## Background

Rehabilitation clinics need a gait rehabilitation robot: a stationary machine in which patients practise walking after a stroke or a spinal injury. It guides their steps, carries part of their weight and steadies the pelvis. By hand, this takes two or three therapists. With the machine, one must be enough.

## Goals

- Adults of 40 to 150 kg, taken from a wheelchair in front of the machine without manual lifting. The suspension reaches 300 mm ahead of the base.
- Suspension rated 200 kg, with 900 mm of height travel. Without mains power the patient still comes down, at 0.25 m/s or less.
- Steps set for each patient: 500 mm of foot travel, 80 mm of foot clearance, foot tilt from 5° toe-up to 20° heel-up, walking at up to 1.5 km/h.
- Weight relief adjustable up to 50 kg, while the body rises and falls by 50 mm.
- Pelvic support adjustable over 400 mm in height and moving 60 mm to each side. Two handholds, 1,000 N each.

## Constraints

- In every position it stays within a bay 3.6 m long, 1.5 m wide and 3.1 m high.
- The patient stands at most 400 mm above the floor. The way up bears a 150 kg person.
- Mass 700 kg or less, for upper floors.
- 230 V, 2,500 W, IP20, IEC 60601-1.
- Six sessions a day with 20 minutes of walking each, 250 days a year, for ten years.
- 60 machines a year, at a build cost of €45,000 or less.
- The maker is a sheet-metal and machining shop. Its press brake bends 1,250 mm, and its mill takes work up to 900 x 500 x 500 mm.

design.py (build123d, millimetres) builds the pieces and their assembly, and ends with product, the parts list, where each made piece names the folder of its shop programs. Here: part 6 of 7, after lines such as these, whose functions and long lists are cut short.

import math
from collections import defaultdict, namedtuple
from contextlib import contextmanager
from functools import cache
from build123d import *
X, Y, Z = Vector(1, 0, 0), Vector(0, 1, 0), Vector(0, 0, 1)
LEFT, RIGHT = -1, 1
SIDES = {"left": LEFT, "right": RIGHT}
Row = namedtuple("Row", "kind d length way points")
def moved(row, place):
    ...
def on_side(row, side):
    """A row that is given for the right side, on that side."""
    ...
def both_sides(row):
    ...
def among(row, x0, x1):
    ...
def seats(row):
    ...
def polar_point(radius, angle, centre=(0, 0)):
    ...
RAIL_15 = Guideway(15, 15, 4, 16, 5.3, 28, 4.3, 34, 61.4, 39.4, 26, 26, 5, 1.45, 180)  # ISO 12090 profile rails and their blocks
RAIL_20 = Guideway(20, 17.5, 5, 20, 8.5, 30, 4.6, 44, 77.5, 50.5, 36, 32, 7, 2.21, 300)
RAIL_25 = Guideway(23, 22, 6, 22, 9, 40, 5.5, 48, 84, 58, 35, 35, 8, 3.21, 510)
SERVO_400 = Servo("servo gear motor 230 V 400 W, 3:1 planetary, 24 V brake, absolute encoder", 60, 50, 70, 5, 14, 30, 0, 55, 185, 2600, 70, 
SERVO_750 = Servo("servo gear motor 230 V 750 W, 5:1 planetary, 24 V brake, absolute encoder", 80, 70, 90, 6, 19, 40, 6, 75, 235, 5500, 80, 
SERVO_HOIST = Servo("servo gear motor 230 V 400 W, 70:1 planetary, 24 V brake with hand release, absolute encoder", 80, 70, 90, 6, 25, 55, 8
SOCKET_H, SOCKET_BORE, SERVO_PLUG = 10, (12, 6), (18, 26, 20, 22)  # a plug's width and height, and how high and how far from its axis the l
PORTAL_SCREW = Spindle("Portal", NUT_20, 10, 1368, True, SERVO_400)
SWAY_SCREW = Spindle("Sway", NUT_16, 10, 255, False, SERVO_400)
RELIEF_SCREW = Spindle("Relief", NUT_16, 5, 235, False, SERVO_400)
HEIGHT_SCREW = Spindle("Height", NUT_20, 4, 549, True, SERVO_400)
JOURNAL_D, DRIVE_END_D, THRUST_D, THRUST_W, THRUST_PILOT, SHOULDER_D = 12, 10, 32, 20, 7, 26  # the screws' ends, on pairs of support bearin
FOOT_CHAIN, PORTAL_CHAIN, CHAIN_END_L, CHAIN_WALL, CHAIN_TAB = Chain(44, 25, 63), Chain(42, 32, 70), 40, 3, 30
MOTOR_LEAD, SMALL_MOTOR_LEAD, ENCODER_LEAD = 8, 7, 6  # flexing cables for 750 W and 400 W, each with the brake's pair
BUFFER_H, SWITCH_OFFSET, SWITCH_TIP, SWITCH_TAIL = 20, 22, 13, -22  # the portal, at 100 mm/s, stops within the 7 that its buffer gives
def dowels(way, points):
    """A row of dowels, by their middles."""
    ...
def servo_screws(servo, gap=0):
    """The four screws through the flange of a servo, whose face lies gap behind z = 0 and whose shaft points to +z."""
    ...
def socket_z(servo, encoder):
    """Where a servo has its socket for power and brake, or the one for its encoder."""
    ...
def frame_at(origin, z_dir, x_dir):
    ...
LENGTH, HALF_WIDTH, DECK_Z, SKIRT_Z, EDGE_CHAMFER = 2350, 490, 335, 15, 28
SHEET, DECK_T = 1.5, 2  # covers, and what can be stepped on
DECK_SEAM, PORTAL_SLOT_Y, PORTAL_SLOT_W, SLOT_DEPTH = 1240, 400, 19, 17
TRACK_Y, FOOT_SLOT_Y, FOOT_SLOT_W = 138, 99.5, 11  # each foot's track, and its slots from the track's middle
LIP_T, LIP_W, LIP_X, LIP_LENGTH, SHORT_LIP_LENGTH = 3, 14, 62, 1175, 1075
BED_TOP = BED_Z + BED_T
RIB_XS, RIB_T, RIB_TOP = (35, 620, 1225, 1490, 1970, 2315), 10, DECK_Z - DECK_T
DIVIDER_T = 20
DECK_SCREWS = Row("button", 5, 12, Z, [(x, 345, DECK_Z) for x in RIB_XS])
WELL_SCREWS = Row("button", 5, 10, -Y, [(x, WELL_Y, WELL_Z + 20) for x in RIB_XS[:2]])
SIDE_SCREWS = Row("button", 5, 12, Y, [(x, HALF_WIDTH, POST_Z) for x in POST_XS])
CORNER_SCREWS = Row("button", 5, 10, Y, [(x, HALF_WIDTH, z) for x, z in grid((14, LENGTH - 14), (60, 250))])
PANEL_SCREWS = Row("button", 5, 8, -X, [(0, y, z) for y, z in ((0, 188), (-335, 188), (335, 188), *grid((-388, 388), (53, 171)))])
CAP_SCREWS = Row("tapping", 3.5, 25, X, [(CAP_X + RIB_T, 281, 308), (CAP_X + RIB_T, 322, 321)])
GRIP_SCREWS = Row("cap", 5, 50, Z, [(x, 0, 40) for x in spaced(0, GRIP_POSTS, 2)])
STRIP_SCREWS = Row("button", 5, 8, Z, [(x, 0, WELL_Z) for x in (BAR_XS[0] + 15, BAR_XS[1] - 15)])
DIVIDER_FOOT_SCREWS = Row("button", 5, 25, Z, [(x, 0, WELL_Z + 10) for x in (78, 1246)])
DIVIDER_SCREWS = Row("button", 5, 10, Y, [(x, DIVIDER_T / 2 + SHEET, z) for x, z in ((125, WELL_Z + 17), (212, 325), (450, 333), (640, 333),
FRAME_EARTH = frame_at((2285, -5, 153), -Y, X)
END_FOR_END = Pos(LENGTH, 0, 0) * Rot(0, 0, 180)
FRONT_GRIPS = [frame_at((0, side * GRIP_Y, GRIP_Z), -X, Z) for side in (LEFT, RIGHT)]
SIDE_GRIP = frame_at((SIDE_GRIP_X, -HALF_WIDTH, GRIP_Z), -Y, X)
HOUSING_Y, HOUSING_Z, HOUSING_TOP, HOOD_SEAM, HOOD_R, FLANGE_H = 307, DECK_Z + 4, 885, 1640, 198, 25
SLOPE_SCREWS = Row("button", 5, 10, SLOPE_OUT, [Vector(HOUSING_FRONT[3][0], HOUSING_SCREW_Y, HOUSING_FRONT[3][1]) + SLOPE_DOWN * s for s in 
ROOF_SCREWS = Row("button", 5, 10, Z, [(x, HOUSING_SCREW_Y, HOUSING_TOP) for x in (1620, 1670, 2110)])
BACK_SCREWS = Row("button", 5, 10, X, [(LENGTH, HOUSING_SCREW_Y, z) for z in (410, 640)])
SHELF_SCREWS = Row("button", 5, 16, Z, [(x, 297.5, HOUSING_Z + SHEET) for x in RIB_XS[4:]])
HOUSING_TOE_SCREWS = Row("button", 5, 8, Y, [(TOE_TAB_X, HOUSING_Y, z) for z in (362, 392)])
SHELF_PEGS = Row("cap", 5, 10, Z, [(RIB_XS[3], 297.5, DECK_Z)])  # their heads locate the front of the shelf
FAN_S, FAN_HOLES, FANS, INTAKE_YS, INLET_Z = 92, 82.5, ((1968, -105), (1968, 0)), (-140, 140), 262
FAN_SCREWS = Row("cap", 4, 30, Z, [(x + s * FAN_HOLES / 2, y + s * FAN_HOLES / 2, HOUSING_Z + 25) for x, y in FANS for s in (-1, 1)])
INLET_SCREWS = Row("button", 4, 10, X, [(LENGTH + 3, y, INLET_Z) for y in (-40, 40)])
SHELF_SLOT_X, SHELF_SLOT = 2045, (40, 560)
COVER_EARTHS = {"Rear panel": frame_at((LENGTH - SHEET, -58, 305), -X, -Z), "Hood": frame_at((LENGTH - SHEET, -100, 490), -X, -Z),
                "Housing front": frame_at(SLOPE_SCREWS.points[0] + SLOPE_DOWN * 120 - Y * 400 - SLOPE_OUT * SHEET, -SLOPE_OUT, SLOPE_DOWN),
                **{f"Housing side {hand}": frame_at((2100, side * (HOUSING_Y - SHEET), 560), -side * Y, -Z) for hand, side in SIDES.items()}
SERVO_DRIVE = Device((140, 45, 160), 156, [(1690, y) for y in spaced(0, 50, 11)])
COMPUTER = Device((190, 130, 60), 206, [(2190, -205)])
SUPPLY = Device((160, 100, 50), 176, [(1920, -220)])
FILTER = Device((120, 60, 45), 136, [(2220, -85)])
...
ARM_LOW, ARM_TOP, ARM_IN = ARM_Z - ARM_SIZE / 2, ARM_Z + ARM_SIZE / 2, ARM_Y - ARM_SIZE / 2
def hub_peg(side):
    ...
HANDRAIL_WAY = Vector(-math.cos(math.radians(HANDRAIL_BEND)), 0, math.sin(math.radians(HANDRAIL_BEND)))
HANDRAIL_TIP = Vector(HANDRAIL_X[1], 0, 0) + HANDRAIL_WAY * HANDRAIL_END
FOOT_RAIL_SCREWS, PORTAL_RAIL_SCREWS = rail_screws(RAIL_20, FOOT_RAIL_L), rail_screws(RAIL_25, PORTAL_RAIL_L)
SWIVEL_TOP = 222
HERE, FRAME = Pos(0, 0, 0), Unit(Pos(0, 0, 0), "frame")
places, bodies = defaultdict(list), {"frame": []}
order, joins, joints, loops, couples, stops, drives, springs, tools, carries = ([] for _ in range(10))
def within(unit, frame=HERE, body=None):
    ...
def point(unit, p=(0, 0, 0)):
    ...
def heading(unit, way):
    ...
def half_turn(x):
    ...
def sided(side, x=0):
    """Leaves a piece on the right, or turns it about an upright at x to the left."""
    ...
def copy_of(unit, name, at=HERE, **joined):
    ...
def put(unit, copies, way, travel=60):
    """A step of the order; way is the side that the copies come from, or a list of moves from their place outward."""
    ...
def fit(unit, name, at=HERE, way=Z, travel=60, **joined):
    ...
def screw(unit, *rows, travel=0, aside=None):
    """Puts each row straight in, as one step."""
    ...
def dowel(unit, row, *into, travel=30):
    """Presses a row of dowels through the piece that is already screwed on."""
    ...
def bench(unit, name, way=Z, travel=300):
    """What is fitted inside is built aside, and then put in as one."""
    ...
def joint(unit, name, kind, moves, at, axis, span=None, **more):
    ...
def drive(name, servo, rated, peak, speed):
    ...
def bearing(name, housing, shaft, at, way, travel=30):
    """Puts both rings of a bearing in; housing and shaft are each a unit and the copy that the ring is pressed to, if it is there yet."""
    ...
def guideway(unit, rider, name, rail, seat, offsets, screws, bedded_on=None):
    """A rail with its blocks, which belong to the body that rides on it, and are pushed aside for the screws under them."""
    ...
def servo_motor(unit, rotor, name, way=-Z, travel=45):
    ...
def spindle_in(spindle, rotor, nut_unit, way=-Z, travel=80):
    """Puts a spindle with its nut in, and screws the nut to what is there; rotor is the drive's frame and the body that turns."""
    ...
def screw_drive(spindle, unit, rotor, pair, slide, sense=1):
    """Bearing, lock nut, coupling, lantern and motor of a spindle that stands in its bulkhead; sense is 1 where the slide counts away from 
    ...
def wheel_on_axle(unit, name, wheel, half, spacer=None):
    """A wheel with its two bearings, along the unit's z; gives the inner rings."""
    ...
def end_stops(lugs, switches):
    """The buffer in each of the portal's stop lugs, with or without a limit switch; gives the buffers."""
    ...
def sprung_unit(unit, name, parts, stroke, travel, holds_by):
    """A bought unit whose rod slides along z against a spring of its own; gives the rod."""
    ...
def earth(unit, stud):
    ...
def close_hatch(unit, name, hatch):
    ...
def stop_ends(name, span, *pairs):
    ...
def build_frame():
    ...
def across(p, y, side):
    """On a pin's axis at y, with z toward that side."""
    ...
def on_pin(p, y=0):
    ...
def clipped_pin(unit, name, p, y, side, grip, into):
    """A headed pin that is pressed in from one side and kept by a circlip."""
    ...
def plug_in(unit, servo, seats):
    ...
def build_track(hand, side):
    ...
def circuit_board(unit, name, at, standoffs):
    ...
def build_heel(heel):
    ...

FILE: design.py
def build_footplate(foot, hand):
    pitch, rocker = FOOT_PITCH[hand], within(foot, body=f"{hand} rocker")
    fit(rocker, "Link tie", across(TIE_SCREWS.points[0][::2], 0, RIGHT))
    screw(rocker, *both_sides(TIE_SCREWS))
    toe = joint(rocker, f"{hand} toe", "hinge", f"{hand} toe", on_pin(LINK_TOPS[1]), Y)
    heel = joint(toe, f"{hand} pitch", "hinge", f"{hand} heel", on_pin(TOE_JOINT), -Y, [a - pitch for a in PITCH_RANGE])
    heel = within(heel, Pos(on_pin(TOE_JOINT)) * Rot(0, -pitch, 0) * Pos(-Vector(on_pin(TOE_JOINT))))
    with bench(toe, toe.body, Z, 120):
        fit(toe, "Toe plate")
        fit(toe, "Front toe bar", HERE, X)
        fit(toe, "Rear toe bar", HERE, -Z)
        screw(toe, TOE_FRONT_SCREWS, TOE_TOP_SCREWS)
        cheeks = {}
        for s in (LEFT, RIGHT):
            with bench(toe, f"{hand} toe cheek", s * Y, 60):
                cheeks[s] = fit(toe, "Toe cheek", Pos(0, 0 if s == RIGHT else -CHEEK_Y - COUPLER_OUT, 0))
                hub = fit(toe, "Toe boss", across(TOE_JOINT, s * CHEEK_Y, -s), -s * Y, 20, weld=cheeks[s])
                fit(toe, "Toe bush", across(TOE_JOINT, s * TOE_BOSS_Y, -s), -s * Y, 25, press=[hub, cheeks[s]])
        screw(toe, *both_sides(TOE_BAR_SCREWS))
    for s, cheek in cheeks.items():
        for p in LINK_TOPS:
            clipped_pin(toe, "Link pin", p, s * COUPLER_OUT, s, LINK_GRIP, cheek)
    with bench(toe, heel.body, [Vector(90, 0, 0), Vector(0, 0, 120)]):
        horn_seats, tread = build_heel(heel)
    for s, (ear, horn_boss) in horn_seats.items():
        fit(heel, "Horn pin", across(HORN_PIN, s * EAR_Y, -s), -s * Y, 30, press=[ear, horn_boss])
        clipped_pin(heel, "Toe pin", TOE_JOINT, s * (EAR_Y + TOE_GRIP), s, TOE_GRIP, ear)
    with bench(foot, f"{hand} tail cover", Z, 120):
        tail = fit(foot, "Tail cover")
        put(foot, [copy_of(foot, "Tail rib", Pos(x, 0, TAIL_Z[1] - DECK_T), weld=tail) for x in TAIL_RIB_XS], -Z)
    carries.append({"on": [tail], "newtons": 1472})
    screw(foot, *both_sides(TAIL_SCREWS))
    tools.append({"on": tread, "at": point(heel, (BINDING_X, 0, PLATE_Z)), "payload_kg": 150})
    carries.append({"on": [tread], "newtons": 1500})
    return heel

# ---------------------------------------------------------------- the portal


def build_portal_drive(portal):
    unit, rotor = within(FRAME, PORTAL_DRIVE), "portal spindle"
    with bench(FRAME, rotor, [Vector(0, 0, 35), Vector(0, -200, 0)]):
        fit(portal, "Portal lug")
        pair = spindle_in(PORTAL_SCREW, within(unit, body=rotor), within(portal, PORTAL_NUT), -Z, 1200)
    holes = lambda way, x: Row("cap", 8, 25, way, [(x, -y, z) for y, z in BRACKET_HOLES])
    fit(FRAME, "Portal bulkhead", HERE, X)
    screw(FRAME, holes(X, RIB_XS[4] + RIB_T / 2 + LUG_T))
    plate = fit(FRAME, "Portal tail plate", HERE, -X)
    screw(FRAME, holes(-X, TAIL_PLATE_X))
    bearing("Tail bearing", (unit, plate), (within(unit, body=rotor), pair[0]), Pos(0, 0, THRUST_PILOT + PORTAL_SCREW.length), Z)
    drive("portal travel", screw_drive(PORTAL_SCREW, unit, rotor, pair, "portal travel", -1), 2040, 6100, 100)


def build_portal_weldment(portal):
    front, trolleys = fit(portal, "Portal front"), {}
    floor = fit(portal, "Beam floor", HERE, X, weld=front)
    inner = [floor]
    for side in (LEFT, RIGHT):
        blade = fit(portal, "Leg blade", Pos(0, side * PORTAL_SLOT_Y, 0), X, weld=front)
        wall = fit(portal, "Leg wall", Pos(0, side * (LEG_IN + FRAME_T / 2), 0), X, weld=[front, blade])
        inner += [blade, wall, fit(portal, "Haunch", sided(side, PORTAL_D / 2), X, weld=[front, floor]), fit(portal, "Shoulder" if side == RIGHT else "Console shoulder", HERE, X, weld=front)]
        trolleys[side] = fit(portal, "Trolley", HERE if side == RIGHT else Pos(0, 0, 2 * TROLLEY_Z + TROLLEY_T) * Rot(180, 0, 0), -Z, weld=blade)
        for x, _, z in LEG_SCREWS.points:
            fit(portal, "Leg post", frame_at((x, side * (LEG_Y - SHEET), z), side * Y, X), side * Y, weld=wall)
    for s in (LEFT, RIGHT):
        fit(portal, "Cable shield", Pos(0, PORTAL_SLOT_Y + s * (BLADE_T + SHEET) / 2 - SHEET / 2, 0), s * Y, 20, weld=blade)
    fit(portal, "Ledge", weld=front)
    back = fit(portal, "Portal back", HERE, X, weld=inner)
    fit(portal, "Ledge", half_turn(PORTAL_D / 2), weld=back)
    return floor, trolleys


def build_controls(portal):
    console = within(portal, CONSOLE)
    screen = copy_of(console, "Screen")
    put(console, [screen, copy_of(console, "Screen glass", glue=screen)], Z, 40)
    screw(console, SCREEN_SCREWS)
    fit(console, "Pendant", Pos(*PENDANT_AT, 0), magnet="Console shoulder-1")
    fit(within(portal, PENDANT_SOCKET), "Cord socket", HERE, Z, 12)
    put(portal, [copy_of(portal, "Blanking plug", frame_at((0, *p), -X, Y), snap="Portal front-1") for p in PORTAL_PLUGS], -X, 10)
    fit(portal, "Release knob", frame_at((PORTAL_D, *RELEASE_AT), X, Y), X, 14)
    for side in (LEFT, RIGHT):
        for name, (y, z), parts in (("Stop button", STOP_BUTTON, ("", " head")), ("Reset button", RESET_BUTTON, ("",))):
            at = frame_at((0, side * y, z), -X, Y)
            put(portal, [copy_of(portal, name + part, at) for part in parts], -X, 45)
            fit(portal, f"{name} nut", at, [Vector(62, 0, 0), Vector(0, side * (200 - y), PORTAL_TOP - z)])


def build_winch(portal, floor):
    motor, axis = within(portal, WINCH_SERVO), within(portal, WINCH_SERVO * Pos(0, 0, -WINCH_Y[0]))
    turning = joint(axis, "hoist drum", "hinge", "drum", (0, 0, 0), -Z, [round(length / STRAP_PER_DEGREE, 1) for length in HOIST_RANGE])
    with bench(portal, "winch", [Vector(-10, 0, 0), Vector(0, 0, 200)]):
        stands = [fit(portal, "Winch motor stand")]
        servo = servo_motor(motor, turning.body, "Hoist servo", -Z, 60)
        screw(motor, servo_screws(SERVO_HOIST))
        drum = fit(turning, "Drum", HERE, Z)
        stub = fit(turning, "Drum stub", HERE, Z, press=drum)
        fit(turning, "Cross pin", frame_at((0, 0, STUB_PIN_Z), Y, X), Y, 60, press=[drum, stub])
        screw(turning, DRUM_SCREW, travel=10)
        outer, _ = bearing("Bearing", (axis, None), (turning, stub), Pos(0, 0, WINCH_Y[1]), Z, 80)
        stands.append(fit(portal, "Winch bearing stand", HERE, Y, 80, press=outer))
        fit(turning, "Stub key", HERE, X, 10, press=stub)
        seat = within(portal, GOVERNOR_SEAT)
        for name, z, screws in (("Lowering brake", 1, GOVERNOR_SCREWS), ("Cam switch", GOVERNOR[1] + 1, CAM_SWITCH_SCREWS)):
            put(seat, [copy_of(seat, name), copy_of(within(seat, body=turning.body), f"{name} hub", Pos(0, 0, z), clamp=stub)], Z, 70)
            screw(seat, screws)
    screw(portal, WINCH_SCREWS)
    for stand, y in zip(stands, WINCH_Y):
        dowel(portal, WINCH_DOWELS._replace(points=[p for p in WINCH_DOWELS.points if y < p[1] < y + LUG_T]), floor, stand)
    couples.append({"follows": "hoist", "drive": "hoist drum", "ratio": STRAP_PER_DEGREE, "drum": drum})
    drive("hoist drum", servo, 82, 157, 180)
    return turning


# ---------------------------------------------------------------- column, relief and boom


def strap_roller(unit, name, p, axle, sleeve_name, way, travel=200):
    """A roller, its axle and the sleeves that centre it; the load pin has a shoulder in place of one sleeve."""
    axis = within(unit, across(p, 0, RIGHT))
    with bench(unit, name, way, travel):
        _, rings = wheel_on_axle(axis, name, "Roller", ROLLER_W / 2)
        if axle:
            fit(axis, axle, HERE, Z, 110, press=rings)
        for side in (LEFT,) if axle == "Load pin" else (LEFT, RIGHT):
            fit(unit, sleeve_name, across(p, side * ROLLER_W / 2, side), side * Y, 40)
    return rings


def cup_screws(column, points, length):
    y = BOOM_IN + COLUMN_WALL
    for side in (LEFT, RIGHT):
        put(column, [copy_of(column, "Cup washer", across(p, side * y, side)) for p in points], side * Y, 20)
        screw(column, Row("flat", 10, length, side * Y, [on_pin(p, side * (y + CUP_T)) for p in points]))


def build_relief(relief):
    lower = fit(relief, "Relief lower bar")
    rods = [fit(relief, "Relief rod", Pos(*p, -RELIEF_T), Z, 30, press=lower) for p in RODS]
    pulley = joint(relief, "relief stroke", "slide", "relief pulley", (0, 0, 0), Z, (0, RELIEF_STROKE), holds_by="load")
    setting = joint(relief, "relief setting", "slide", "relief setting", (0, 0, SETTING_Z), -Z, RELIEF_RANGE)
    with bench(relief, pulley.body, Z, 520):
        plate = fit(pulley, "Pulley plate")
        for p in RODS:
            bush = fit(pulley, "Ball bush", Pos(*p, 0), Z, 30, press=plate)
            fit(pulley, "Spring guide", Pos(*p, RELIEF_T), Z, 30, press=bush)
        for side in (LEFT, RIGHT):
            fit(pulley, "Pulley fork", sided(side), -Z)
            screw(pulley, on_side(FORK_SCREWS, side))
        strap_roller(pulley, "relief roller", (0, -FORK_DROP), "Relief axle", "Fork sleeve", -Z, 80)
        screw(pulley, *both_sides(Row("button", 10, 25, Y, [(0, FORK_Y + FORK_T, -FORK_DROP)])))
    rings = [fit(pulley, "Stroke ring", Pos(*p, RELIEF_T), Z, 20, glue=plate) for p in RELIEF_STOPS]
    heads = [fit(relief, "Stroke screw", Pos(*p, 0), Z, 50) for p in RELIEF_STOPS]
    stop_ends("relief stroke", (0, RELIEF_STROKE), (plate, lower), (rings[0], heads[0]))
    for p in RODS:
        spring = fit(pulley, "Relief spring", Pos(*p, RELIEF_T), Z, 380)
        springs.append({"copy": spring, "from": [pulley.body, point(relief, (*p, RELIEF_T))], "to": [setting.body, point(relief, (*p, SETTING_Z))]})
    unit, rotor = within(relief, RELIEF_DRIVE), "relief spindle"
    with bench(relief, setting.body, Z, 280):
        plate = fit(setting, "Setting plate")
        for p in RODS:
            fit(setting, "Ball bush", Pos(*p, SETTING_Z + RELIEF_T - BALL_BUSH_L), -Z, 30, press=plate)
        posts = [fit(setting, "Setting stop", frame_at((*p, SETTING_Z), -Z, X), -Z, 18) for p in RELIEF_STOPS]
        fit(setting, "Spring sensor", Pos(*SPRING_SENSOR_AT, SETTING_Z), Z, 40)
        fit(setting, "Sensor nut", Pos(*SPRING_SENSOR_AT, SETTING_Z + RELIEF_T), Z, 20)
        pair = spindle_in(RELIEF_SCREW, within(unit, body=rotor), within(setting, RELIEF_NUT), -Z, 160)
    with bench(relief, "upper bar", Z, 90):
        fit(relief, "Relief upper bar", press=rods)
        buffers = [fit(relief, "Buffer", frame_at((*p, UPPER_BAR_Z), -Z, X), -Z, 12) for p in RELIEF_STOPS]
    stop_ends("relief setting", RELIEF_RANGE, (plate, buffers[0]), (posts[0], heads[0]))
    drive("relief setting", screw_drive(RELIEF_SCREW, unit, rotor, pair, "relief setting"), 4080, 12000, 80)


def build_column(portal):
    column, up = within(portal, Pos(COLUMN_X, 0, PORTAL_TOP)), Vector(KNEE_IN[0], 0, KNEE_IN[1])
    to_left = lambda side, inner, outer: Pos(0, 0 if side == RIGHT else -inner - outer, 0)
    with bench(portal, "column", Z, 100):
        foot = fit(portal, "Column foot")
        walls = [fit(column, name, weld=foot) for name in ("Column front", "Column back")]
        for hand, side in SIDES.items():
            wall = fit(column, f"Column side {hand}", to_left(side, COLUMN_IN, COLUMN_HALF), side * Y, weld=[foot, *walls])
            fit(column, "Lap plate", to_left(side, LAP_IN, COLUMN_IN), up, 150, weld=wall)
        relief = within(column, RELIEF)
        with bench(relief, "relief unit", -Z, 780):
            build_relief(relief)
        for row in both_sides(RELIEF_BAR_SCREWS):
            put(relief, [copy_of(relief, "Wall bush", seat * Pos(0, 0, -WALL_BUSH_L)) for seat in seats(row)], row.way, 10)
            screw(relief, row)
    screw(portal, LID_SCREWS)
    put(column, [copy_of(column, "Blanking plug", across(p, COLUMN_HALF, RIGHT), snap=wall) for p in COLUMN_PLUGS], Y, 10)
    put(column, [copy_of(column, "Knee spacer", across(p, 0, RIGHT)) for p in KNEE_SPACERS], X, 40)
    strap_roller(column, "knee roller", KNEE_ROLLER, "Knee spacer", "Roller sleeve", -X, 100)
    strap_roller(column, "fixed roller", FIXED_ROLLER, "Load pin", "Roller sleeve", X, 140)
    with bench(column, "boom", up, 520):
        belly = fit(column, "Boom belly")
        sides = [fit(column, "Boom side", to_left(side, BOOM_IN, BOOM_IN + COLUMN_WALL), side * Y, weld=belly) for side in (LEFT, RIGHT)]
        put(column, [copy_of(column, "Boom spacer", across(p, 0, RIGHT)) for p in BOOM_SPACERS], Z, 250)
        fit(column, "Boom back", HERE, X + Z, weld=sides)
        cup_screws(column, BOOM_SPACERS, 30)
    for side in (LEFT, RIGHT):
        put(column, [copy_of(column, "Knee bush", across(p, side * (BOOM_IN + COLUMN_WALL), -side)) for p in LAP_HOLES], side * Y, 10)
    cup_screws(column, LAP_HOLES, 35)
    outward = Vector(on_pin(TIP)) - (Vector(on_pin(KNEE_IN)) + Vector(on_pin(KNEE_OUT))) / 2
    with bench(column, "boom nose", outward, 130):
        fit(column, "Boom nose", Pos(on_pin(TIP)))
        rings = strap_roller(column, "tip roller", TIP, None, "Roller sleeve", -outward, 120)
        fit(column, "Boom spacer", across(TIP, 0, RIGHT), Y, 150, press=rings)
    cup_screws(column, [TIP], 30)
    return column


def build_spreader(column):
    fall = TIP[0] - FALL
    spreader = within(joint(column, "hoist", "cord", "spreader", (fall, 0, TIP[1]), -Z, HOIST_RANGE), Pos(fall, 0, SPREADER_Z - PORTAL_TOP))
    with bench(spreader, "spreader", -Z, 100):
        hub = fit(spreader, "Spreader hub")
        for side in (LEFT, RIGHT):
            arm = within(spreader, Rot(0, 0, 90 - 90 * side))
            fit(arm, "Spreader arm", HERE, Y, weld=hub)
            for way, shift in ((X, 0), (-X, -SPREADER_T - 1.5)):
                fit(arm, "Eye plate", Pos(shift, 0, 0), way, 20)
                screw(arm, EYE_SCREWS._replace(way=way, points=[(way.X * x, y, z) for x, y, z in EYE_SCREWS.points]))
        fit(spreader, "Strap swivel", HERE, Z, 30)
        screw(spreader, SWIVEL_SCREW)
    tools.append({"on": hub, "at": point(spreader), "payload_kg": 200})
    return spreader


# ---------------------------------------------------------------- the pelvic support


def build_arm(carriage, hand, side):
    axis, name = within(carriage, Pos(0, side * ARM_Y, ARM_Z)), f"{hand} handrail"
    block_at = lambda x, wall: Pos(x, 0, 0) * Rot(0 if wall == RIGHT else 180, 0, 0)
    index, first = within(axis, block_at(HAND_BLOCKS[1], side)), within(axis, block_at(HAND_BLOCKS[0], -side))
    with bench(axis, f"{hand} index block", -X, 180):
        ends = dowel(index, dowels(X, [(INDEX_T / 2, *p) for p in HUB_STOPS]), fit(index, "Index block"))
    with bench(axis, f"{hand} arm cap", -X, 60):
        fit(first, "Arm cap")
        fit(first, "Hand block", HERE, X)
        screw(first, ARM_CAP_SCREWS)
    screw(carriage, on_side(among(ARM_SCREWS, HAND_BLOCKS[1], HAND_BLOCKS[1]), side), on_side(ARM_INNER_SCREWS, side))
    rail = within(axis, Rot(side * HANDRAIL_ROLL, 0, 0), name)
    with bench(axis, name, -X, 290):
        tube = fit(rail, "Handrail")
        fit(rail, "Handrail plug", frame_at(HANDRAIL_TIP, HANDRAIL_WAY, Y), HANDRAIL_WAY, 20, press=tube)
        if side == LEFT:
            at = Pos(PATIENT_BUTTON_X, 0, 0) * Rot(2 * HANDRAIL_ROLL, 0, 0)
            put(rail, [copy_of(rail, "Patient button", at, clamp=tube), copy_of(rail, "Patient button key", at)], X, 350)
    on_hub = within(rail, frame_at((HAND_BLOCKS[1], 0, 0), X, Z))
    with bench(axis, f"{hand} index hub", X, 250):
        hub = fit(on_hub, "Index hub")
        fit(on_hub, "Friction washer", Pos(0, 0, INDEX_T / 2), -Z, 30, glue=hub)
        peg, = dowel(on_hub, hub_peg(side), hub)
    fit(rail, "Cross pin", Pos(CROSS_PIN_X, 0, 0), -Z, 95, press=[hub, tube])
    spring = fit(on_hub, "Drag spring", Pos(0, 0, HUB_END), Z, 200)
    springs.append({"copy": spring, "from": [name, point(on_hub, (0, 0, HUB_END))], "to": [carriage.body, point(on_hub, (0, 0, HUB_END + DRAG_FITTED))]})
    fit(axis, "Hand block", block_at(HAND_BLOCKS[2], side), X, 160)
    screw(carriage, on_side(among(ARM_SCREWS, HAND_BLOCKS[2], HAND_BLOCKS[2]), side))
    fit(axis, "Arm plug", frame_at((ARM_X[1], 0, 0), X, Y), X, 20, press=f"Arm {hand}-1")
    lock = within(axis, frame_at((HAND_BLOCKS[1], 0, -INDEX_D / 2), -Z, X))
    plunger = sprung_unit(lock, f"{name} lock", ("Index plunger", "Index plunger pin"), PLUNGER_STROKE, 30, "hand")
    joint(axis, name, "hinge", name, (HAND_BLOCKS[1], 0, 0), side * X, HANDRAIL_RANGE, holds_by=[plunger, hub], after={f"{name} lock": PLUNGER_STROKE})
    stop_ends(name, HANDRAIL_RANGE, *[(peg, end) for end in ends[::side]])
    carries.append({"on": [tube], "newtons": 1000})


def build_carriage_arms(carriage, plate):
    with bench(carriage, "pelvic arms", -X, 120):
        beam, wings = fit(carriage, "Crossbeam"), {}
        for hand, side in SIDES.items():
            wings[side] = fit(carriage, "Carriage wing", Pos(0, 0 if side == RIGHT else -2 * WING_Y - WING_T, 0), X + Z, weld=beam)
            fit(carriage, f"Arm {hand}", HERE, side * Y, weld=beam)
        fit(carriage, "Pad plate", HERE, -X, weld=fit(carriage, "Pad stalk", HERE, -X, weld=beam))
    for side, wing in wings.items():
        screw(carriage, on_side(WING_SCREWS, side))
        dowel(carriage, on_side(WING_DOWELS, side), wing, plate)
    fit(carriage, "Wing guard", HERE, -Y)
    screw(carriage, WING_GUARD_SCREWS)
    fit(within(carriage, PATIENT_SOCKET), "Cord socket", HERE, Z, 12)
    fit(carriage, "Pelvic pad", HERE, -X)
    for y in (-PAD_STRAP_Y, PAD_STRAP_Y):
        strap = fit(carriage, "Pelvic strap", Pos(0, y, 0), X, 20)
        fit(carriage, "Buckle", Pos(PAD_X + 1, y, PAD_STRAP_Z[0]), -Z, 20, sew=strap)
        fit(carriage, "Strap hem", Pos(0, y, 0), X, 20, sew=strap)
        fit(carriage, "Strap clamp", Pos(0, y, 0), X, 20)
    screw(carriage, PAD_SCREWS, *PAD_STRAP_ROWS)
    for hand, side in SIDES.items():
        build_arm(carriage, hand, side)


def build_guide(guide, swaying):
    carriage = joint(guide, "pelvis height", "slide", "pelvis", (-RAIL_15.top, 0, HEIGHT_BLOCKS[0]), Z, HEIGHT_RANGE)
    channel = fit(guide, "Guide channel")
    for side in (LEFT, RIGHT):
        fit(guide, "Guide bar", Pos(0, side * HEIGHT_RAIL_Y, 0), -X, weld=channel)
    bracket = fit(guide, "Guide bracket", HERE, X, weld=channel)
    for side in (LEFT, RIGHT):
        fit(guide, "Guide gusset", Pos(0, side * (BRACKET_W + GUSSET_T) / 2 - GUSSET_T / 2, 0), side * Y, weld=[channel, bracket])
    put(guide, [copy_of(guide, "Bracket post", seat * Pos(0, 0, -SHEET), weld=bracket) for seat in seats(SWAY_COVER_SCREWS)], -Y)
    fit(swaying, "Sway plate", weld=bracket)
    fit(guide, "Grommet", frame_at((BRACKET_CABLE_X, 0, BRACKET_TOP - BRACKET_H + BRACKET_WALL), -Z, X), -Z, 10, snap=bracket)
    for seat in HEIGHT_RAILS:
        guideway(guide, carriage.body, "Height", RAIL_15, seat, [z - HEIGHT_RAIL_Z for z in HEIGHT_BLOCKS], HEIGHT_RAIL_SCREWS)
    unit, rotor = within(guide, HEIGHT_DRIVE), "height spindle"
    with bench(guide, "height drive", Z, 820):
        lug = fit(carriage, "Height lug")
        pair = spindle_in(HEIGHT_SCREW, within(unit, body=rotor), within(carriage, HEIGHT_NUT), -Z, 230)
        # The tail bearing is pressed on while the spindle's bare drive end can stand on the anvil.
        outer, _ = bearing("Tail bearing", (unit, None), (within(unit, body=rotor), pair[0]), Pos(0, 0, THRUST_PILOT + HEIGHT_SCREW.length), Z)
        fit(guide, "Guide bulkhead", HERE, -Z)
        servo = screw_drive(HEIGHT_SCREW, unit, rotor, pair, "pelvis height")
    drive("pelvis height", servo, 1980, 5900, 40)
    plug_in(guide, servo, HEIGHT_PLUGS)
    with bench(guide, "guide cap", Z, 60):
        fit(guide, "Guide cap", press=outer)
        top_bolts = [fit(guide, "Stop bolt", frame_at((*p, GUIDE_CAP_Z), -Z, X), -Z, 12) for p in TOP_STOP_BOLTS]
    screw(guide, *both_sides(GUIDE_SCREWS))
    for side in (LEFT, RIGHT):
        fit(guide, "Guide lip", Pos(0, side * (GUIDE_IN + GUIDE_WALL / 2) - GUIDE_WALL / 2, 0), -X, 20, glue=channel)
    plate = fit(carriage, "Height plate", HERE, -X)
    screw(carriage, *HEIGHT_BLOCK_SCREWS, HEIGHT_LUG_SCREWS)
    fit(guide, "Guide stop", HERE, -X)
    low_bolt = fit(guide, "Stop bolt", Pos(STOP_BOLT_X, 0, GUIDE_STOP_Z), Z, 12)
    stop_ends("pelvis height", HEIGHT_RANGE, (plate, low_bolt), (lug, top_bolts[0]))
    fit(guide, "Way cover", HERE, -X)
    screw(guide, COVER_TOP_SCREWS, COVER_FOOT_SCREWS)
    fit(guide, "Cable guard", HERE, -Y)
    screw(guide, GUARD_SCREWS)
    fit(guide, "Conduit clip")
    fit(guide, "Clip knob", Pos(KNOB_X, -25, BRACKET_TOP + 8), Z, 14)
    return carriage, plate


def build_pelvis(portal, floor):
    span = (-SWAY_RANGE, SWAY_RANGE)
    swaying = joint(portal, "pelvis sway", "slide", "guide", (SWAY_SCREW_AT[0], 0, SWAY_PLATE_TOP), Y, span)
    guide = within(swaying, Pos(-GUIDE_SHIFT, 0, 0))
    for seat in SWAY_RAILS:
        guideway(portal, swaying.body, "Sway", RAIL_20, seat, (-SWAY_BLOCK_Y, SWAY_BLOCK_Y), SWAY_RAIL_SCREWS, floor)
    unit, rotor = within(portal, SWAY_DRIVE), "sway spindle"
    with bench(portal, "sway drive", [Vector(0, -15, 0), Vector(0, 0, 200)]):
        lug = fit(swaying, "Sway lug")
        pair = spindle_in(SWAY_SCREW, within(unit, body=rotor), within(swaying, SWAY_NUT), -Z, 120)
        bulkhead = fit(portal, "Sway bulkhead", HERE, Y)
        drive("pelvis sway", screw_drive(SWAY_SCREW, unit, rotor, pair, "pelvis sway", -1), 2040, 6100, 160)
    screw(portal, SWAY_BULKHEAD_SCREWS, travel=50)
    dowel(portal, SWAY_DOWELS, floor, bulkhead, travel=80)
    with bench(guide, "guide", [Vector(0, 0, -20), Vector(-400, 0, 0)]):
        carriage, plate = build_guide(guide, swaying)
    screw(swaying, *SWAY_BLOCK_SCREWS, SWAY_LUG_SCREWS, travel=70)
    dowel(swaying, SWAY_LUG_DOWELS, "Sway plate-1", lug, travel=80)
    fit(guide, "Sway cover", HERE, -Y)
    screw(guide, SWAY_COVER_SCREWS)
    stop_ends("pelvis sway", span, (lug, floor), (lug, floor))
    build_carriage_arms(carriage, plate)
    return guide, carriage

def build_portal():
    portal = joint(within(FRAME, Pos(PORTAL_X, 0, 0)), "portal travel", "slide", "portal", (0, 0, TROLLEY_Z), X, PORTAL_TRAVEL)
    build_portal_drive(portal)
    for k, side in enumerate((LEFT, RIGHT), 1):
        seat = Pos(PORTAL_RAIL_X, side * PORTAL_SLOT_Y, PORTAL_RAIL_Z)
        guideway(FRAME, portal.body, "Portal", RAIL_25, seat, [PORTAL_X + x - PORTAL_RAIL_X for x in TROLLEY_BLOCKS], PORTAL_RAIL_SCREWS, f"Rail bar-{k}")
    buffers = {side: end_stops(LUGS["Portal stop", side], switches=side == LEFT) for side in (LEFT, RIGHT)}
    with bench(portal, "portal", Z, 200):
        floor, trolleys = build_portal_weldment(portal)
        build_controls(portal)
        fit(portal, "Deep grommet", Pos(*BEAM_CABLE_AT, PORTAL_UNDER), Z, 12, snap=floor)
        earth(portal, PORTAL_EARTH)
        fit(portal, "Portal chain end", Pos(PORTAL_CHAIN_MOUTH - CHAIN_END_L, 0, 0), Z, 20)
        screw(portal, PORTAL_CHAIN_SCREWS)
    screw(portal, *[on_side(row, side) for row in TROLLEY_SCREWS for side in (LEFT, RIGHT)], on_side(PORTAL_LUG_SCREWS, LEFT), travel=100)
    stop_ends("portal travel", PORTAL_TRAVEL, *[(trolleys[LEFT], buffer) for buffer in buffers[LEFT]])
    fit(within(FRAME, PORTAL_CHAIN_END), "Portal chain")
    screw(within(FRAME, PORTAL_CHAIN_END), FIXED_END_SCREWS)
    drum = build_winch(portal, floor)
    guide, carriage = build_pelvis(portal, floor)
    column = build_column(portal)
    for name in ("Strap tail", "Strap bar"):
        fit(drum, name, HERE, -X, 120)
    screw(drum, STRAP_BAR_SCREWS)
    close_hatch(portal, "Portal hatch", PORTAL_HATCH)
    close_hatch(column, "Column hatch", COLUMN_HATCH)
    for hand, side in SIDES.items():
        fit(portal, f"Leg cover {hand}", HERE, side * Y)
        screw(portal, on_side(LEG_SCREWS, side))
    return portal, column, guide, carriage, build_spreader(column)


# ---------------------------------------------------------------- covers and electrics


def slot_lip(name, x, y, side, on):
    """A rubber lip on the face at y of the portal's slot, which looks toward that side."""
    fit(FRAME, name, Pos(x, y + LIP_T * (side == RIGHT), DECK_Z - SLOT_DEPTH) * Rot(90, 0, 0), side * Y, 20, glue=on)


def build_decks():
    with bench(FRAME, "divider", Z, 200):
        fit(FRAME, "Divider frame")
        for side in (LEFT, RIGHT):
            fit(FRAME, "Divider cheek", Pos(0, 0 if side == RIGHT else -DIVIDER_T - SHEET, 0), side * Y)
            screw(FRAME, on_side(DIVIDER_SCREWS, side))
    screw(FRAME, DIVIDER_FOOT_SCREWS, travel=300)
    for hand, side in SIDES.items():
        for name, lip_name, x, way, travel in (("Deck strip", "Slot lip", LIP_X, -X, 1300), ("Rear deck", "Short slot lip", DECK_SEAM + 2, X, 1150)):
            with bench(FRAME, f"{hand} {name.lower()}", way, travel):
                slot_lip(lip_name, x, side * DECK_LIP_Y, side, fit(FRAME, f"{name} {hand}"))
        screw(FRAME, on_side(DECK_SCREWS, side), on_side(WELL_SCREWS, side), on_side(SHELF_PEGS, side))
        carries.append({"on": [f"Deck strip {hand}-1"], "newtons": 1500})
    for end in (HERE, END_FOR_END):
        for side in (LEFT, RIGHT):
            fit(within(FRAME, end), "Nose cap", Pos(0, side * CAP_Y, 0), -X)
            screw(within(FRAME, end), on_side(CAP_SCREWS, side))


def weld_nuts(on, *rows):
    """Nuts behind the flange of a cover, for the screws of the cover that lies on it."""
    for row in rows:
        put(FRAME, [copy_of(FRAME, "Weld nut", seat * Pos(0, 0, -2 * SHEET), weld=on) for seat in seats(row)], -Vector(row.way), 10)


def earthed_cover(name, at=HERE):
    cover, stud = fit(FRAME, name, at), within(FRAME, COVER_EARTHS[name])
    fit(stud, "Earth stud", HERE, Z, 10, weld=cover)
    for z, part in enumerate(("Lock washer", "Earth lug", "Earth nut"), 1):
        fit(stud, part, Pos(0, 0, z), Z, 12)
    return cover


def nuts_on(name, row, grip):
    put(FRAME, [copy_of(FRAME, name, seat * Pos(0, 0, -grip) * Rot(180, 0, 0)) for seat in seats(row)], -Vector(row.way), row.length)


def build_skirts():
    earth(FRAME, FRAME_EARTH)
    with bench(FRAME, "front panel", -X, 60):
        weld_nuts(fit(FRAME, "Front panel"), *both_sides(among(CORNER_SCREWS, 0, FLANGE_H)))
    with bench(FRAME, "rear panel", X, 80):
        weld_nuts(earthed_cover("Rear panel", END_FOR_END), *both_sides(among(CORNER_SCREWS, FLANGE_H, LENGTH)))
        fit(FRAME, "Mains inlet", frame_at((LENGTH, 0, INLET_Z), X, Y), X)
        screw(FRAME, INLET_SCREWS)
        nuts_on("Inlet nut", INLET_SCREWS, 3 + SHEET)
    screw(FRAME, PANEL_SCREWS, moved(PANEL_SCREWS, END_FOR_END))
    for hand, side in SIDES.items():
        with bench(FRAME, f"{hand} side cover", side * Y, 120):
            front = fit(FRAME, f"Side cover front {hand}")
            rear = fit(FRAME, f"Side cover rear {hand}", HERE, X, weld=front)
            fit(FRAME, "Cover strip", sided(side, LENGTH / 2) * Pos(0, PORTAL_SLOT_Y + PORTAL_SLOT_W / 2, 0), -Z, 20, weld=[front, rear])
            for name, x, on in (("Slot lip", LIP_X, front), ("Short slot lip", DECK_SEAM + 2, rear)):
                slot_lip(name, x, side * (PORTAL_SLOT_Y + PORTAL_SLOT_W / 2), -side, on)
        screw(FRAME, on_side(SIDE_SCREWS, side), on_side(CORNER_SCREWS, side))
        carries.append({"on": [front], "newtons": 1472})
    for place in (*FRONT_GRIPS, SIDE_GRIP):
        fit(within(FRAME, place), "Corner grip")
        screw(within(FRAME, place), GRIP_SCREWS)


DEVICE_NAMES = "Servo drive", "Computer", "Supply", "Mains filter", "Contactor", "Safety relay", "Breaker", "Battery", "Braking resistor", "Earth bar", "Inrush limiter", "Insulation monitor"


def build_housing():
    with bench(FRAME, "housing", [Vector(0, 0, 12), Vector(1200, 0, 0)]):
        shelf = fit(FRAME, "Shelf")
        fit(FRAME, "Slot lining", Pos(SHELF_SLOT_X, 0, DECK_Z), Z, 10, snap=shelf)
        for at in FANS:
            put(FRAME, [copy_of(FRAME, name, Pos(*at, HOUSING_Z)) for name in ("Fan", "Fan rotor")], Z)
        screw(FRAME, FAN_SCREWS)
        circuit_board(FRAME, "Stop board", (*STOP_BOARD_AT, HOUSING_Z), shelf_standoffs())
        for name, device in zip(DEVICE_NAMES, DEVICES):
            put(FRAME, [copy_of(FRAME, name, Pos(*at, HOUSING_Z)) for at in device.places], Z)
            screw(FRAME, device_screws(device)._replace(points=[p for at in device.places for p in device_screws(device, *at, HOUSING_Z).points]))
        fit(FRAME, "Transformer", Pos(*TRANSFORMER_AT, HOUSING_Z))
        screw(FRAME, TRANSFORMER_SCREWS)
        nuts_on("Transformer nut", TRANSFORMER_SCREWS, 3 + HOUSING_Z - DECK_Z)
        for hand, side in SIDES.items():
            with bench(FRAME, f"{hand} housing side", Z, 200):
                weld_nuts(earthed_cover(f"Housing side {hand}"), *[on_side(row, side) for row in (SLOPE_SCREWS, ROOF_SCREWS, BACK_SCREWS)])
            screw(FRAME, on_side(HOUSING_TOE_SCREWS, side))
        with bench(FRAME, "housing front", Z, 60):
            earthed_cover("Housing front")
        screw(FRAME, *both_sides(SLOPE_SCREWS), *both_sides(among(ROOF_SCREWS, 0, HOOD_SEAM)))
    screw(FRAME, *both_sides(SHELF_SCREWS), travel=550)
    with bench(FRAME, "hood", [Vector(0, 0, 5), Vector(760, 0, 0)]):
        earthed_cover("Hood")
    screw(FRAME, *both_sides(among(ROOF_SCREWS, HOOD_SEAM, LENGTH)), *both_sides(BACK_SCREWS))


LUGS = build_frame()
FEET = {hand: build_track(hand, side) for hand, side in SIDES.items()}
fit(FRAME, "Centre strip", HERE, -X, 1550)
screw(FRAME, STRIP_SCREWS)
HEELS = {hand: build_footplate(foot, hand) for hand, foot in FEET.items()}
PORTAL, COLUMN, GUIDE, PELVIS, SPREADER = build_portal()
build_decks()
build_skirts()
build_housing()



cables = []
POWER, SIGNAL, MAINS, EARTH, CONDUIT, CORD = "#e8761e rubber", "#77797c rubber", "black rubber", "#7fb63a rubber", "#161618 plastic", "#d6d6cf rubber"


def cable(d, finish, *legs):
    """A leg is a unit and the corners that the cable is tied to on it; from one leg to the next it hangs free."""
    through = []
    for unit, *corners in legs:
        ps = [Vector(p) for p in corners]
        for k, (a, b) in enumerate(zip(ps, ps[1:])):
            way, cut = (b - a).normalized(), min(4 * d, (b - a).length / 2 - 1)
            for p in (a + way * cut * (k > 0), b - way * cut * (k < len(ps) - 2)):
                through.append([unit.body, point(unit, p), heading(unit, way)])
    cables.append({"d": d, "finish": finish, "through": through})


def terminal(device, k=0, dy=0):
    x, y = device.places[k]
    return Vector(x - device.size[0] / 2 + 8, y + dy, HOUSING_Z + device.size[2] - 10)


# What is looped from each drive to the next: how far along the drive's top its two ports lie, and its lead.
DRIVE_CHAINS = {"230 V": (24, 6, MAINS), "DC link": (46, 6, MAINS), "24 V": (76, 6, SIGNAL), "STO": (96, 5, "#e5c22a rubber"), "EtherCAT": (118, 6, "#3f9b4b rubber")}


def chain_port(k, name, onward=False):
    """Where a chain comes into a drive, or leaves it."""
    return terminal(SERVO_DRIVE, k, -4 if onward else -14) + Vector(DRIVE_CHAINS[name][0], 0, 10)


def over(start, end, z):
    return start, (start.X, start.Y, z), (end.X, end.Y, z), end


STOP_BOARD_TOP = HOUSING_Z + STANDOFF_H + 12


def down_from(start, z, y=None, dx=0):
    """From a terminal over the electrics, and down through the shelf's slot to z."""
    return over(start, Vector(SHELF_SLOT_X + dx, start.Y if y is None else y, z), HOUSING_Z + 230 + 2 * dx)


def socket(frame, servo, behind=0, encoder=False, out=0):
    """The motor's or the encoder's socket on a servo whose face lies this far behind the frame's origin, or a point straight out from it."""
    return (frame * Pos(servo.flange / 2 + SOCKET_H + out, 0, socket_z(servo, encoder) - behind)).position


def outlet(seat, out=0):
    """Where the lead leaves the plug on this seat, or a point straight out from there."""
    return (seat * Pos(SERVO_PLUG[3] + out, 0, SERVO_PLUG[2])).position


def servo_leads(drive, d):
    """The two leads of a servo: size, finish, their terminal on the drive, and whether it is the encoder's."""
    return (d, POWER, terminal(SERVO_DRIVE, drive), False), (ENCODER_LEAD, SIGNAL, terminal(SERVO_DRIVE, drive, 10), True)


def in_chain(k, across, pitch):
    """Where a cable lies in its chain, from the middle: sideways, and outward in the loop."""
    return pitch * (k % across - (across - 1) / 2), 8 * (k // across)


def board_plug(k):
    return Vector(STOP_BOARD_AT[0] + PLUG_PITCH * (k % 8 - 3.5), STOP_BOARD_AT[1] + (PLUG_ROW if k < 8 else -PLUG_ROW), STOP_BOARD_TOP)


def earth_way(k):
    """A way of the earth bar."""
    return Vector(*EARTH_BAR.places[0], HOUSING_Z + EARTH_BAR.size[2]) + X * (12 * k - 40)


def lug_end(stud, beyond=0):
    return (stud * Pos(16 + beyond, 0, 3)).position


def wire_shelf():
    inlet, transformer = Vector(LENGTH - 35, 0, INLET_Z), Vector(TRANSFORMER_AT[0], TRANSFORMER_AT[1], HOUSING_Z + TRANSFORMER_H)
    cable(9, MAINS, (FRAME, *down_from(terminal(FILTER, 0, 15), INLET_Z, -28), (2200, -28, INLET_Z), inlet - X * 60, inlet))
    cable(4, EARTH, (FRAME, inlet - Y * 18, inlet - Y * 18 - X * 20, lug_end(FRAME_EARTH)))
    cable(4, EARTH, (FRAME, *down_from(earth_way(0), 200, -40, 10), (2320, -40, 200), lug_end(FRAME_EARTH, 19), lug_end(FRAME_EARTH)))
    for k, (name, stud) in enumerate(COVER_EARTHS.items(), 4):
        last = (stud * Pos(40, 0, 25)).position, lug_end(stud)
        way = down_from(earth_way(k), last[0].Z, last[0].Y, -10) if name == "Rear panel" else over(earth_way(k), last[0], HOUSING_Z + 160)[:2]
        cable(4, EARTH, (FRAME, *way, *last))
    links = [(9, terminal(FILTER, 0, -15), terminal(LIMITER, 0, -10)), (9, terminal(LIMITER, 0, 10), transformer - Y * 60), (9, transformer - X * 60, terminal(BREAKER, 0, 12)), (9, terminal(BREAKER, 0, -12), terminal(CONTACTOR, 0, -12)),
             (9, terminal(CONTACTOR, 0, 12), terminal(CONTACTOR, 1, 12)), (7, terminal(BREAKER), terminal(SUPPLY, 0, -30)), (6, terminal(SUPPLY, 0, 30), terminal(BATTERY, 0, -20)),
             (6, terminal(BATTERY), terminal(COMPUTER, 0, -50)), (6, terminal(BATTERY, 0, 20), board_plug(8)), (5, board_plug(9), terminal(SAFETY_RELAY, 0, 6)),
             (5, terminal(SAFETY_RELAY, 0, -6), terminal(CONTACTOR)), (5, terminal(SAFETY_RELAY), terminal(CONTACTOR, 1)), (9, terminal(CONTACTOR, 1, -12), chain_port(0, "230 V")),
             (6, terminal(COMPUTER, 0, -35), chain_port(0, "EtherCAT")), (6, board_plug(10), chain_port(0, "24 V")), (5, terminal(SAFETY_RELAY) + Vector(40, 0, 10), chain_port(0, "STO")), (7, terminal(SERVO_DRIVE, 7, -12), terminal(RESISTOR)),
             (7, terminal(BREAKER, 0, 6), terminal(MONITOR, 0, -6)), (4, terminal(MONITOR), earth_way(9) - X * 10), (4, terminal(MONITOR, 0, 6), terminal(COMPUTER, 0, -20))]
    for k, (d, start, end) in enumerate(links):
        cable(d, MAINS if d > 6 else SIGNAL, (FRAME, *over(start, end, HOUSING_Z + 260 + 10 * k)))
    for k in range(len(SERVO_DRIVE.places) - 1):
        for name, (_, d, finish) in DRIVE_CHAINS.items():
            cable(d, finish, (FRAME, *over(chain_port(k, name, onward=True), chain_port(k + 1, name), HOUSING_Z + 195)))
    for k, (x, y) in enumerate(FANS):
        cable(4.5, SIGNAL, (FRAME, *over(board_plug(11 + k), Vector(x - FAN_S / 2 + 4, y + 30, HOUSING_Z + 25), HOUSING_Z + 80 + 10 * k)))


def wire_foot(hand, side, first_drive):
    foot, heel, lane, (low, top) = FEET[hand], HEELS[hand], side * FOOT_CHAIN_Y, FOOT_CHAIN_Z
    motor, aboard_y = across((BELT_XS[1], BELT_Z), side * MOTOR_STAND_Y, side) * Rot(0, 0, -90 * side), lane - side * TRACK_Y
    for d, finish, start, encoder in servo_leads(first_drive, MOTOR_LEAD):
        plug = socket(motor, SERVO_750, encoder=encoder)
        cable(d, finish, (FRAME, *down_from(start, 230), (plug.X, plug.Y, 230), plug))
    cable(FOOT_CHAIN.height, CONDUIT, (FRAME, (FOOT_CHAIN_X + CHAIN_END_L, lane, low), (FOOT_CHAIN_X + CHAIN_END_L + 30, lane, low)), (foot, (CHAIN_MOUTH + CHAIN_END_L + 30, aboard_y, top), (CHAIN_MOUTH + CHAIN_END_L, aboard_y, top)))
    runs = []
    for drive, y in enumerate((LIFT_Y, PITCH_Y), first_drive + 1):
        for d, finish, start, encoder in servo_leads(drive, MOTOR_LEAD):
            seat = foot_plugs(y)[encoder]
            bend = outlet(seat, 36 - 9 * encoder)
            runs.append((d, finish, start, bend.Y, [(bend.X + 70, bend.Y, bend.Z + 35), (bend.X + 45, bend.Y, bend.Z), bend, outlet(seat)], []))
    edge = lambda s: on_pin(polar_point(ROCKER_ROOT_R + 3 - (ROCKER_ROOT_R - EYE_R) * s / LINK_L, LINK_ANGLE - 90, polar_point(s, LINK_ANGLE, ROCKER_PIVOT)), -FOOT_SLOT_Y)
    runs.append((5, SIGNAL, terminal(COMPUTER, 0, 10 * side), -104, [(900, -104, 190), (720, -88, 190), (500, -88, 190)],
                 [(within(foot, body=f"{hand} rocker"), edge(70), edge(230)), (heel, (*HEEL_CABLE_AT, 305), (*HEEL_CABLE_AT, 333), (195, -15, 333), (AMPLIFIER_AT[0] + 35, -15, 338))]))
    beside = lug_end(CARRIAGE_EARTH, 16)
    runs.append((4, EARTH, earth_way(1.5 + side / 2), beside.Y, [(900, beside.Y, beside.Z), beside, lug_end(CARRIAGE_EARTH)], []))
    for k, (d, finish, start, to_y, route, more) in enumerate(runs):
        (dy, dz), y, z = in_chain(k, 3, 12), side * (96 - 7 * k), 160 + 10 * k
        turn, across_x, at = FOOT_CHAIN_X - CHAIN_TAB - 45, CHAIN_MOUTH - 60 + 5 * k, (lane + dy, low + 4 - dz)
        fixed = FRAME, *down_from(start, z, side * 225 if k > 3 else None), (SHELF_SLOT_X - 10, y, z), (SHELF_SLOT_X - 10, y, BED_TOP + 5), (turn, y, BED_TOP + 5), (turn, *at), (FOOT_CHAIN_X + CHAIN_END_L, *at)
        aboard = foot, (CHAIN_MOUTH + CHAIN_END_L, aboard_y + dy, top - 4 + dz), (across_x, aboard_y + dy, top - 4 + dz), *[(across_x, to_y, top - 4 + dz)] * (to_y * side > 0)
        cable(d, finish, fixed, (*aboard, *route), *more)
    for x, y in LOAD_CELLS:
        toward = math.copysign(1, y)
        cable(3, SIGNAL, (heel, (x, y - toward * 12, 338), (x, toward * 38, 338), (AMPLIFIER_AT[0] + math.copysign(16, x - AMPLIFIER_AT[0]), toward * 38, 338), (AMPLIFIER_AT[0] + math.copysign(16, x - AMPLIFIER_AT[0]), toward * 25, 338)))


def wire_switches():
    for k, side in enumerate((LEFT, RIGHT)):
        for end, switch in enumerate(foot_switches(side)):
            y, z = side * 9, BED_TOP + 3 + 5 * end
            last = switch.position + Vector((2 * end - 1) * FOOT_SWITCH[0] / 2, 0, 5)
            beside = Vector((FOOT_RAIL_X - FOOT_RAIL_L / 2 - 30, last.X + 18)[end], y, z)
            way = [beside, (beside.X, side * 92, z), (last.X - 18, side * 92, z)] if end == 0 else [beside]
            cable(4, SIGNAL, (FRAME, *down_from(board_plug(2 * k + end), z, y, -14), *way, (last.X + (2 * end - 1) * 18, last.Y, last.Z), last))
    for end, lug in enumerate(LUGS["Portal stop", LEFT]):
        last, y, x = [Vector(point(lug, (x, SWITCH_OFFSET, 0))) for x in (-60, SWITCH_TAIL)], -455 - 8 * end, 2260 + 8 * end
        drop = down_from(board_plug(4 + end), 322, -270 - 6 * end, 14)
        cable(4, SIGNAL, (FRAME, *drop, (x, drop[-1].Y, 322), (x, 0.8 * y, 322), (x, y, last[0].Z), (last[0].X, y, last[0].Z), *last))


def wire_portal():
    for d, finish, start, encoder in servo_leads(0, SMALL_MOTOR_LEAD):
        plug = socket(PORTAL_DRIVE, SERVO_400, SERVO_400.lantern, encoder)
        cable(d, finish, (FRAME, *down_from(start, plug.Z), plug + Y * 55, plug))
    lane, relief, (low, top) = 1195, Pos(COLUMN_X, 0, PORTAL_TOP) * RELIEF, PORTAL_CHAIN_Z
    up_column = lambda y, height: [(330, y, lane + 25), *[tuple((relief * Pos(RELIEF_HALF + 9, y, z)).position) for z in (-130, height)]]
    runs = []
    for d, finish, start, encoder in servo_leads(7, SMALL_MOTOR_LEAD):
        runs.append((d, finish, start, [(215 - 8 * encoder, 250, DRUM_AT[1]), *[socket(WINCH_SERVO, SERVO_HOIST, 0, encoder, out) for out in (53 + 8 * encoder, 0)]], []))
    for d, finish, start, encoder in servo_leads(8, SMALL_MOTOR_LEAD):
        plug = socket(SWAY_DRIVE, SERVO_400, SERVO_400.lantern, encoder)
        runs.append((d, finish, start, [(plug.X + 8 * encoder, 330, 1150), (plug.X + 8 * encoder, 315, 1215), (plug.X, plug.Y, 1215), plug], []))
    for d, finish, start, encoder in servo_leads(9, SMALL_MOTOR_LEAD):
        plug = socket(relief * RELIEF_DRIVE, SERVO_400, SERVO_400.lantern, encoder)
        runs.append((d, finish, start, [(330, 250, lane + 20), *up_column(58 - 8 * encoder, 430), plug + Vector(30, 18, -60), plug + Y * 18, plug], []))
    for d, finish, start, encoder in servo_leads(10, SMALL_MOTOR_LEAD):
        dx, plug, bight = 7 * encoder - 3.5, outlet(HEIGHT_PLUGS[encoder]), 905 + 8 * encoder
        bracket = GUIDE, (500, dx, 1040), (BRACKET_CABLE_X, dx, 1040), (BRACKET_CABLE_X, dx, bight), (BRACKET_CABLE_X - 9 * encoder, plug.Y, bight), (BRACKET_CABLE_X - 9 * encoder, plug.Y, plug.Z), plug
        runs.append((d, finish, start, [(330 + dx, 300, 1160), (BEAM_CABLE_AT[0] + dx, BEAM_CABLE_AT[1], 1160), (BEAM_CABLE_AT[0] + dx, BEAM_CABLE_AT[1], 1070)], [bracket]))
    over_sensor, load_pin = UPPER_BAR_Z + RELIEF_T + 45, Vector(COLUMN_X + FIXED_ROLLER[0], 45, PORTAL_TOP + FIXED_ROLLER[1])
    cam_switch = Vector(DRUM_AT[0], GOVERNOR_Y + GOVERNOR[1] + CAM_SWITCH[1], DRUM_AT[1] + 15)
    runs += [(6, SIGNAL, terminal(COMPUTER, 0, 30), [(225, 250, lane + 12), (225, -300, lane + 12), (CONSOLE * Pos(-14, 0, -70)).position, (CONSOLE * Pos(-14, 0, -32)).position], []),
             (6, SIGNAL, board_plug(13), [(70, 400, 1120), (70, STOP_BUTTON[0], STOP_BUTTON[1]), (42, STOP_BUTTON[0], STOP_BUTTON[1])], []),
             (5, SIGNAL, terminal(COMPUTER, 0, 45), [(345, 250, lane + 20), *up_column(42, over_sensor), *[(relief * Pos(x, y, over_sensor)).position for x, y in ((70, 48), (SPRING_SENSOR_AT[0], 48), (SPRING_SENSOR_AT[0], -20))]],
              [(within(PORTAL, body="relief setting"), *[(relief * Pos(*SPRING_SENSOR_AT, SETTING_Z + z)).position for z in (60, 35)])]),
             (5, SIGNAL, terminal(COMPUTER, 0, 55), [(355, 250, lane + 20), *up_column(36, 640), load_pin - Z * 60, load_pin - Z * SHOULDER_D / 2], []),
             (5, SIGNAL, board_plug(6), [(DRUM_AT[0], 300, cam_switch.Z), cam_switch], [])]
    for k, (d, finish, start, route, more) in enumerate([*runs, (4, EARTH, earth_way(3), None, [])]):
        (dy, dz), x, z, turn = in_chain(k, 5, 7), CABLE_NOTCH[1] - 5 - 6.6 * k, 250 + 8 * (k // 5), 2200 + 8 * (k % 5)
        y, drop = PORTAL_CHAIN_Y + dy, down_from(start, z, None if k < 8 else 170 + 14 * (k - 8), 0 if k < 8 else -12)
        fixed = FRAME, *drop, (turn, drop[-1].Y, z), (turn, y, z), (turn, y, low + 8 - dz), (PORTAL_CHAIN_X - CHAIN_END_L, y, low + 8 - dz)
        aboard = PORTAL, (PORTAL_CHAIN_MOUTH - CHAIN_END_L, y, top - 8 + dz), (x, y, top - 8 + dz), (x, PORTAL_SLOT_Y + 30, 303)
        if route:
            cable(d, finish, fixed, (*aboard, (x, PORTAL_SLOT_Y, 303), (x, PORTAL_SLOT_Y, 368), (x - 20, 430, 395), (350 - 8 * k, 430, 800), (350 - 8 * k, 430, 1060), *route), *more)
        else:
            cable(d, finish, fixed, (*aboard, (x + 12, PORTAL_SLOT_Y, 299), (x + 12, PORTAL_SLOT_Y - 20, 299), lug_end(PORTAL_EARTH, 40), lug_end(PORTAL_EARTH)))
    ends = [(PORTAL_CHAIN_X - CHAIN_END_L - x, PORTAL_CHAIN_Y, low) for x in (0, 30)], [(PORTAL_CHAIN_MOUTH - CHAIN_END_L - x, PORTAL_CHAIN_Y, top) for x in (30, 0)]
    cable(PORTAL_CHAIN.height, CONDUIT, (FRAME, *ends[0]), (PORTAL, *ends[1]))
    cable(3, SIGNAL, (FRAME, *over(board_plug(7), board_plug(6) + X * 3, STOP_BOARD_TOP + 30)))  # the cam switch's second contact
    buttons = [(RIGHT, RESET_BUTTON), (RIGHT, STOP_BUTTON), (LEFT, STOP_BUTTON), (LEFT, RESET_BUTTON)]
    for (s0, (y0, z0)), (s1, (y1, z1)) in zip(buttons, buttons[1:]):
        bridge = [(75, s0 * 280, 1130), (75, s1 * 280, 1130)] if s0 != s1 else []
        cable(4, SIGNAL, (PORTAL, (42, s0 * y0, z0), (75, s0 * y0, z0), *bridge, (75, s1 * y1, z1), (42, s1 * y1, z1)))
    cable(2, "bright steel", (PORTAL, (PORTAL_D - 12, *RELEASE_AT), (DRUM_AT[0] + SERVO_HOIST.flange / 2 + 10, *RELEASE_AT)))

def wire_hand_controls():
    on = lambda frame, *p: (frame * Pos(*p)).position
    pendant = CONSOLE * Pos(*PENDANT_AT, PENDANT[2] / 2)
    cable(4, CORD, (PORTAL, on(pendant, 0, -PENDANT[1] / 2, 0), on(pendant, 0, -PENDANT[1] / 2 - 90, 0), on(PENDANT_SOCKET, -90, -110, 50), on(PENDANT_SOCKET, -10, -100, 70), on(PENDANT_SOCKET, 0, 0, 70), on(PENDANT_SOCKET, 0, 0, 36)))
    cable(4, SIGNAL, (PORTAL, on(PENDANT_SOCKET, 0, 0, -10), on(PENDANT_SOCKET, 0, 0, -45), on(CONSOLE, -60, -30, -70), on(CONSOLE, -60, -30, -32)))
    button = Pos(PATIENT_BUTTON_X, -ARM_Y, ARM_Z) * Rot(HANDRAIL_ROLL, 0, 0) * Pos(0, 0, HANDRAIL_D / 2 + 11)
    coil_end = on(PATIENT_SOCKET, -30, 0, 190)
    cable(4, CORD, (within(PELVIS, body="left handrail"), on(button, 0, -24, 0), on(button, 0, -45, 0)), (PELVIS, (-300, -ARM_Y - 20, ARM_LOW - 110), (-200, -ARM_Y + 40, ARM_LOW - 200), coil_end - Z * 25, coil_end))
    cable(14, CORD, (PELVIS, coil_end, on(PATIENT_SOCKET, 0, 0, 36)))  # the cord's coils
    y, low = CONDUITS[0]
    cable(4, SIGNAL, (PELVIS, on(PATIENT_SOCKET, 0, 0, -10), on(PATIENT_SOCKET, 0, 0, -40), (CROSSBEAM_X, y, ARM_LOW + 40), (CROSSBEAM_X, y, ARM_LOW - 25)), *conduit_way(y, low),
          (GUIDE, (212, 66, BRACKET_TOP - 20), (480, 66, BRACKET_TOP - 20)), (PORTAL, (BEAM_CABLE_AT[0], BEAM_CABLE_AT[1] - 5, 1070), (BEAM_CABLE_AT[0], BEAM_CABLE_AT[1] - 5, 1135), (250, 335, 1135), (75, STOP_BUTTON[0], STOP_BUTTON[1] + 6), (42, STOP_BUTTON[0], STOP_BUTTON[1] + 6)))


def hang_strap():
    relief = lambda x, z: tuple((RELIEF * Pos(x, 0, z)).position)
    drum, roller = (DRUM_AT[0] - COLUMN_X, DRUM_AT[1] - PORTAL_TOP), relief(0, -FORK_DROP)[::2]
    wrap = lambda centre, angles: [on_pin(polar_point((DRUM_D + STRAP_T) / 2 if centre is drum else FALL, a, centre)) for a in angles]
    turns = [(drum, (-80, -35, 12), 1), (FIXED_ROLLER, (12, 70, 130, 190), 1), (roller, (10, -50, -110, -170), -1), (KNEE_ROLLER, (10, 40, 68), 1), (TIP, (68, 120, 180), 1)]
    through = [["relief pulley" if centre is roller else "portal", point(COLUMN, p), heading(COLUMN, on_pin(polar_point(1, a + 90 * sense)))] for centre, angles, sense in turns for a, p in zip(angles, wrap(centre, angles))]
    cables.append({"d": STRAP_T, "finish": "#25272d fabric", "through": through})
    cables.append({"d": STRAP_T, "finish": "#25272d fabric", "through": [through[-1], ["spreader", point(SPREADER, (0, 0, SWIVEL_TOP)), [0, 0, -1]]]})


def conduit_way(y, low):
    return (GUIDE, (-20, y - 40, low), (60, y - 55, low + 10)), (GUIDE, (150, y - 90, BRACKET_TOP + 12), (200, y - 90, BRACKET_TOP + 12))


def hang_conduits():
    for y, low in CONDUITS:
        cable(22, CONDUIT, (PELVIS, (CROSSBEAM_X, y, ARM_LOW + 10), (CROSSBEAM_X, y, ARM_LOW - 25)), *conduit_way(y, low))


wire_shelf()
wire_foot("left", LEFT, 1)
wire_foot("right", RIGHT, 4)
wire_switches()
wire_portal()
wire_hand_controls()
hang_strap()
hang_conduits()




def foot_at(hand, x, lift, pitch):
    return {f"{hand} travel": x - FOOT_X[hand], f"{hand} lift": lift, f"{hand} pitch": pitch - FOOT_PITCH[hand]}


def stride(front, back, sway):
    """One step: the back foot swings through while the front one is drawn back."""
    return [{"move": {**foot_at(front, 450, 0, 0), **foot_at(back, 400, 22, 8), "pelvis sway": sway, "relief stroke": 20}, "seconds": 0.7},
            {"move": {**foot_at(front, 720, 4, 22), **foot_at(back, 175, 3, -8), "pelvis sway": 0, "relief stroke": 5}, "seconds": 0.7}]


show = [{"move": {"portal travel": -150, "hoist drum": 400, "pelvis height": -120, "relief setting": 55, **foot_at("left", 720, 4, 22), **foot_at("right", 175, 3, -8)}, "seconds": 1.5},
        *stride("right", "left", 40), *stride("left", "right", -40), *stride("right", "left", 40),
        {"move": {name: 0 for name in ("portal travel", "hoist drum", "pelvis height", "relief setting", "relief stroke", *[f"{hand} {axis}" for hand in SIDES for axis in ("travel", "lift", "pitch")])}, "seconds": 1.3}]


if __name__ == "__main__":
    assembly = Compound(children=[
        *[place * make_bed_plate() for place in places["Bed plate"]],  # Bed plate
        *[place * make_side_beam() for place in places["Side beam"]],  # Side beam
        *[place * make_rail_bar() for place in places["Rail bar"]],  # Rail bar
        *[place * make_chain_trough() for place in places["Chain trough"]],  # Chain trough
        *[place * make_end_plate() for place in places["End plate"]],  # End plate
        *[place * make_spine() for place in places["Spine"]],  # Spine
        *[place * make_track_bar() for place in places["Track bar"]],  # Track bar
        *[place * make_deck_rib() for place in places["Deck rib"]],  # Deck rib
        *[place * make_cover_post() for place in places["Cover post"]],  # Cover post
        *[place * make_cover_bracket() for place in places["Cover bracket"]],  # Cover bracket
        *[place * make_cover_strip() for place in places["Cover strip"]],  # Cover strip
        *[place * make_foot_stop() for place in places["Foot stop"]],  # Foot stop
        *[place * make_portal_stop() for place in places["Portal stop"]],  # Portal stop
